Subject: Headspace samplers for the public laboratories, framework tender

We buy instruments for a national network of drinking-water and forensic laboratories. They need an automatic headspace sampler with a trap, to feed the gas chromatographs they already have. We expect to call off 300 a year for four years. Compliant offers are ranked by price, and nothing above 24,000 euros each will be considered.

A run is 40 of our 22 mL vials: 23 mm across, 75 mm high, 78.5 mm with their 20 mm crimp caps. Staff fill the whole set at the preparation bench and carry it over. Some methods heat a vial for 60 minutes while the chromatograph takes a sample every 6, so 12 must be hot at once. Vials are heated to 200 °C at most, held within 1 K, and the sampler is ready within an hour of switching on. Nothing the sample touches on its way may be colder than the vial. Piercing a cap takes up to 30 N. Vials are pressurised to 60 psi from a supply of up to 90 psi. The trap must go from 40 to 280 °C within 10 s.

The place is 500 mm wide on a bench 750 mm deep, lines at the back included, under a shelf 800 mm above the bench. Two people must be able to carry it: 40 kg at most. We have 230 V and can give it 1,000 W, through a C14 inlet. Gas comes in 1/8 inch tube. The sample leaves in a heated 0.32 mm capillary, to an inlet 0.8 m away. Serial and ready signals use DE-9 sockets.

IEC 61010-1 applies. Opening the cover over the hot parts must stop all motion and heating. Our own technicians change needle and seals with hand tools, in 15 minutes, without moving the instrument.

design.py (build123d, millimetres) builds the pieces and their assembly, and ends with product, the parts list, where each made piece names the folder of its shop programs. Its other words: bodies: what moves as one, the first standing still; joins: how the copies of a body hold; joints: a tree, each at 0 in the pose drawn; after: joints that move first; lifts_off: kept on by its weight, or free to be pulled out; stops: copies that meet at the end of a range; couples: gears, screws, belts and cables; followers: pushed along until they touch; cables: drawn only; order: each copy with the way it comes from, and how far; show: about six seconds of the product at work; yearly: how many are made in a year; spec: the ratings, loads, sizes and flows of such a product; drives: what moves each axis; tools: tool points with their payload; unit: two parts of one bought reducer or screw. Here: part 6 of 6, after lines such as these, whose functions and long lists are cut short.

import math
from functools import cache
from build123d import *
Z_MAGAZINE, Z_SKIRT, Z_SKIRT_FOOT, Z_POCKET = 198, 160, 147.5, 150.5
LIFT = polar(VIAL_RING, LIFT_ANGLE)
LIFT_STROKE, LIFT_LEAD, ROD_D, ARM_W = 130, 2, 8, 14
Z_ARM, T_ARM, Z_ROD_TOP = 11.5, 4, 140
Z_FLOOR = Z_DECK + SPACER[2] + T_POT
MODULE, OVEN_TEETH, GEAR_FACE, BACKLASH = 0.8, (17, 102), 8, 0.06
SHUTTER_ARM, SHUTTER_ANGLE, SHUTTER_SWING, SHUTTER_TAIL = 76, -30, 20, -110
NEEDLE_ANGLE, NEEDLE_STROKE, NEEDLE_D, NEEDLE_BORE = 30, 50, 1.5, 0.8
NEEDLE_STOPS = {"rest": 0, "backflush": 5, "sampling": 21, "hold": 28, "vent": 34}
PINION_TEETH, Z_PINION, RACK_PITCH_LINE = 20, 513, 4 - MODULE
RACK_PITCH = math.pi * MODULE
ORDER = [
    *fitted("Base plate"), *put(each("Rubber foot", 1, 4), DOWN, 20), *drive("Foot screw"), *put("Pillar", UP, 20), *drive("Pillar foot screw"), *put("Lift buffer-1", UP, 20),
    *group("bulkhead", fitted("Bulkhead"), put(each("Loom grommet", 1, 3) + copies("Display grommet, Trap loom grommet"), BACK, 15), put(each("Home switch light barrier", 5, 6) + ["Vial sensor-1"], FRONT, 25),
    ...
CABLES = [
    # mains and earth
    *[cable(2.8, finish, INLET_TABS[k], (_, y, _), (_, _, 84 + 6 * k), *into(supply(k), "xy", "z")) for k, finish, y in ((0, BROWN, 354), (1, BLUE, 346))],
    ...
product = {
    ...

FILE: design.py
    "stops": [
        {"joint": "lift", "at": 0, "between": ["Lift slider-1", "Lift buffer-1"]}, {"joint": "lift", "at": LIFT_STROKE, "between": ["Lift slider-1", "Lift buffer-2"]},
        {"joint": "needle", "at": 0, "between": ["Cap nut-1", "Rack housing-1"]}, {"joint": "needle", "at": NEEDLE_STROKE, "between": ["Rack stop washer-1", "Rack housing-1"]},
        {"joint": "hood", "at": 0, "between": ["Striker-1", "Magnetic catch-1"]},
    ],

    "couples": [
        {"follows": "magazine rotor", "drive": "magazine", "between": ["Motor pulley-1", "Magazine pulley-1"], "belt": "Belt-1"},
        {"follows": "lift screw", "drive": "lift", "ratio": 360 / LIFT_LEAD, "between": ["Lift lead screw-1", "Lift lead nut-1"], "unit": True},
        {"follows": "oven rotor", "drive": "oven", "ratio": -OVEN_TEETH[1] / OVEN_TEETH[0], "between": ["Oven pinion-1", "Oven gear-1"]},
        {"follows": "needle pinion", "drive": "needle", "ratio": 360 / (PINION_TEETH * RACK_PITCH), "between": ["Needle pinion-1", "Rack-1"]},
    ],
    "followers": [{"joint": "vial", "between": ["Vial-1", "Lift rod-1"], "toward": -1}, {"joint": "interlock", "between": ["Hood interlock lever-1", "Hood-1"], "toward": 1}],
    "drives": [  # peak: what motor and gearing give at the current that each driver is set to
        {"joint": "magazine", "by": ["Magazine motor-1", "Magazine motor rotor-1"], "rated": 1, "peak": 1.3, "speed": 30},
        {"joint": "lift", "by": ["Lift motor-1", "Lift lead screw-1"], "rated": 20, "peak": 90, "speed": 50},
        {"joint": "shutter", "by": ["Shutter motor-1", "Shutter motor rotor-1"], "rated": 0.03, "peak": 0.06, "speed": 60},
        {"joint": "oven", "by": ["Oven motor-1", "Oven motor rotor-1"], "rated": 1, "peak": 2, "speed": 45},
        {"joint": "needle", "by": ["Needle motor-1", "Needle motor output-1"], "rated": 50, "peak": 100, "speed": 25},
    ],
    "tools": [{"on": "Lift rod-1", "at": [*LIFT, Z_ROD_TOP], "payload_kg": 0.04}, {"on": "Magazine-1", "at": [0, 0, Z_POCKET], "payload_kg": 1.5}],
    "cables": CABLES,
    "order": ORDER,
    "show": [
        {"move": {"hood": 100}, "seconds": 0.6}, {"move": {"oven": 90}, "seconds": 0.7},
        *[{"move": {"needle": NEEDLE_STOPS[stop]}, "seconds": 0.4} for stop in ("sampling", "hold", "rest")], {"move": {"hood": 0}, "seconds": 0.6},
        {"move": {"magazine": 360}, "seconds": 2.2}, {"move": {"shutter": SHUTTER_SWING}, "seconds": 0.2}, {"move": {"lift": LIFT_STROKE}, "seconds": 1.2}, {"move": {"shutter": 0}, "seconds": 0.2},
    ],
    "spec": {"grams": 33000, "size": [441, None, 590], "volts": 230, "watts": 1000,
             "hot": {"Band heater-1": 230, "Cartridge heater-1": 210, "Trap block heater-1": 210, "Trap heater-1": 400},
             "loads": [{"joint": "needle", "newtons": 30}, {"in": "Sampling head-1", "bar": 4.2}, {"in": "Trap block-1", "bar": 4.2}, {"in": "Manifold-1", "bar": 6.2}],  # piercing a septum; 60 psi; the supply's 90 psi
             "work": [{"drive": "lift", "by": "motor", "out": "vial", "travel": Z_FLOOR - Z_POCKET, "newtons": 0.4, "rated": 20}]},
}
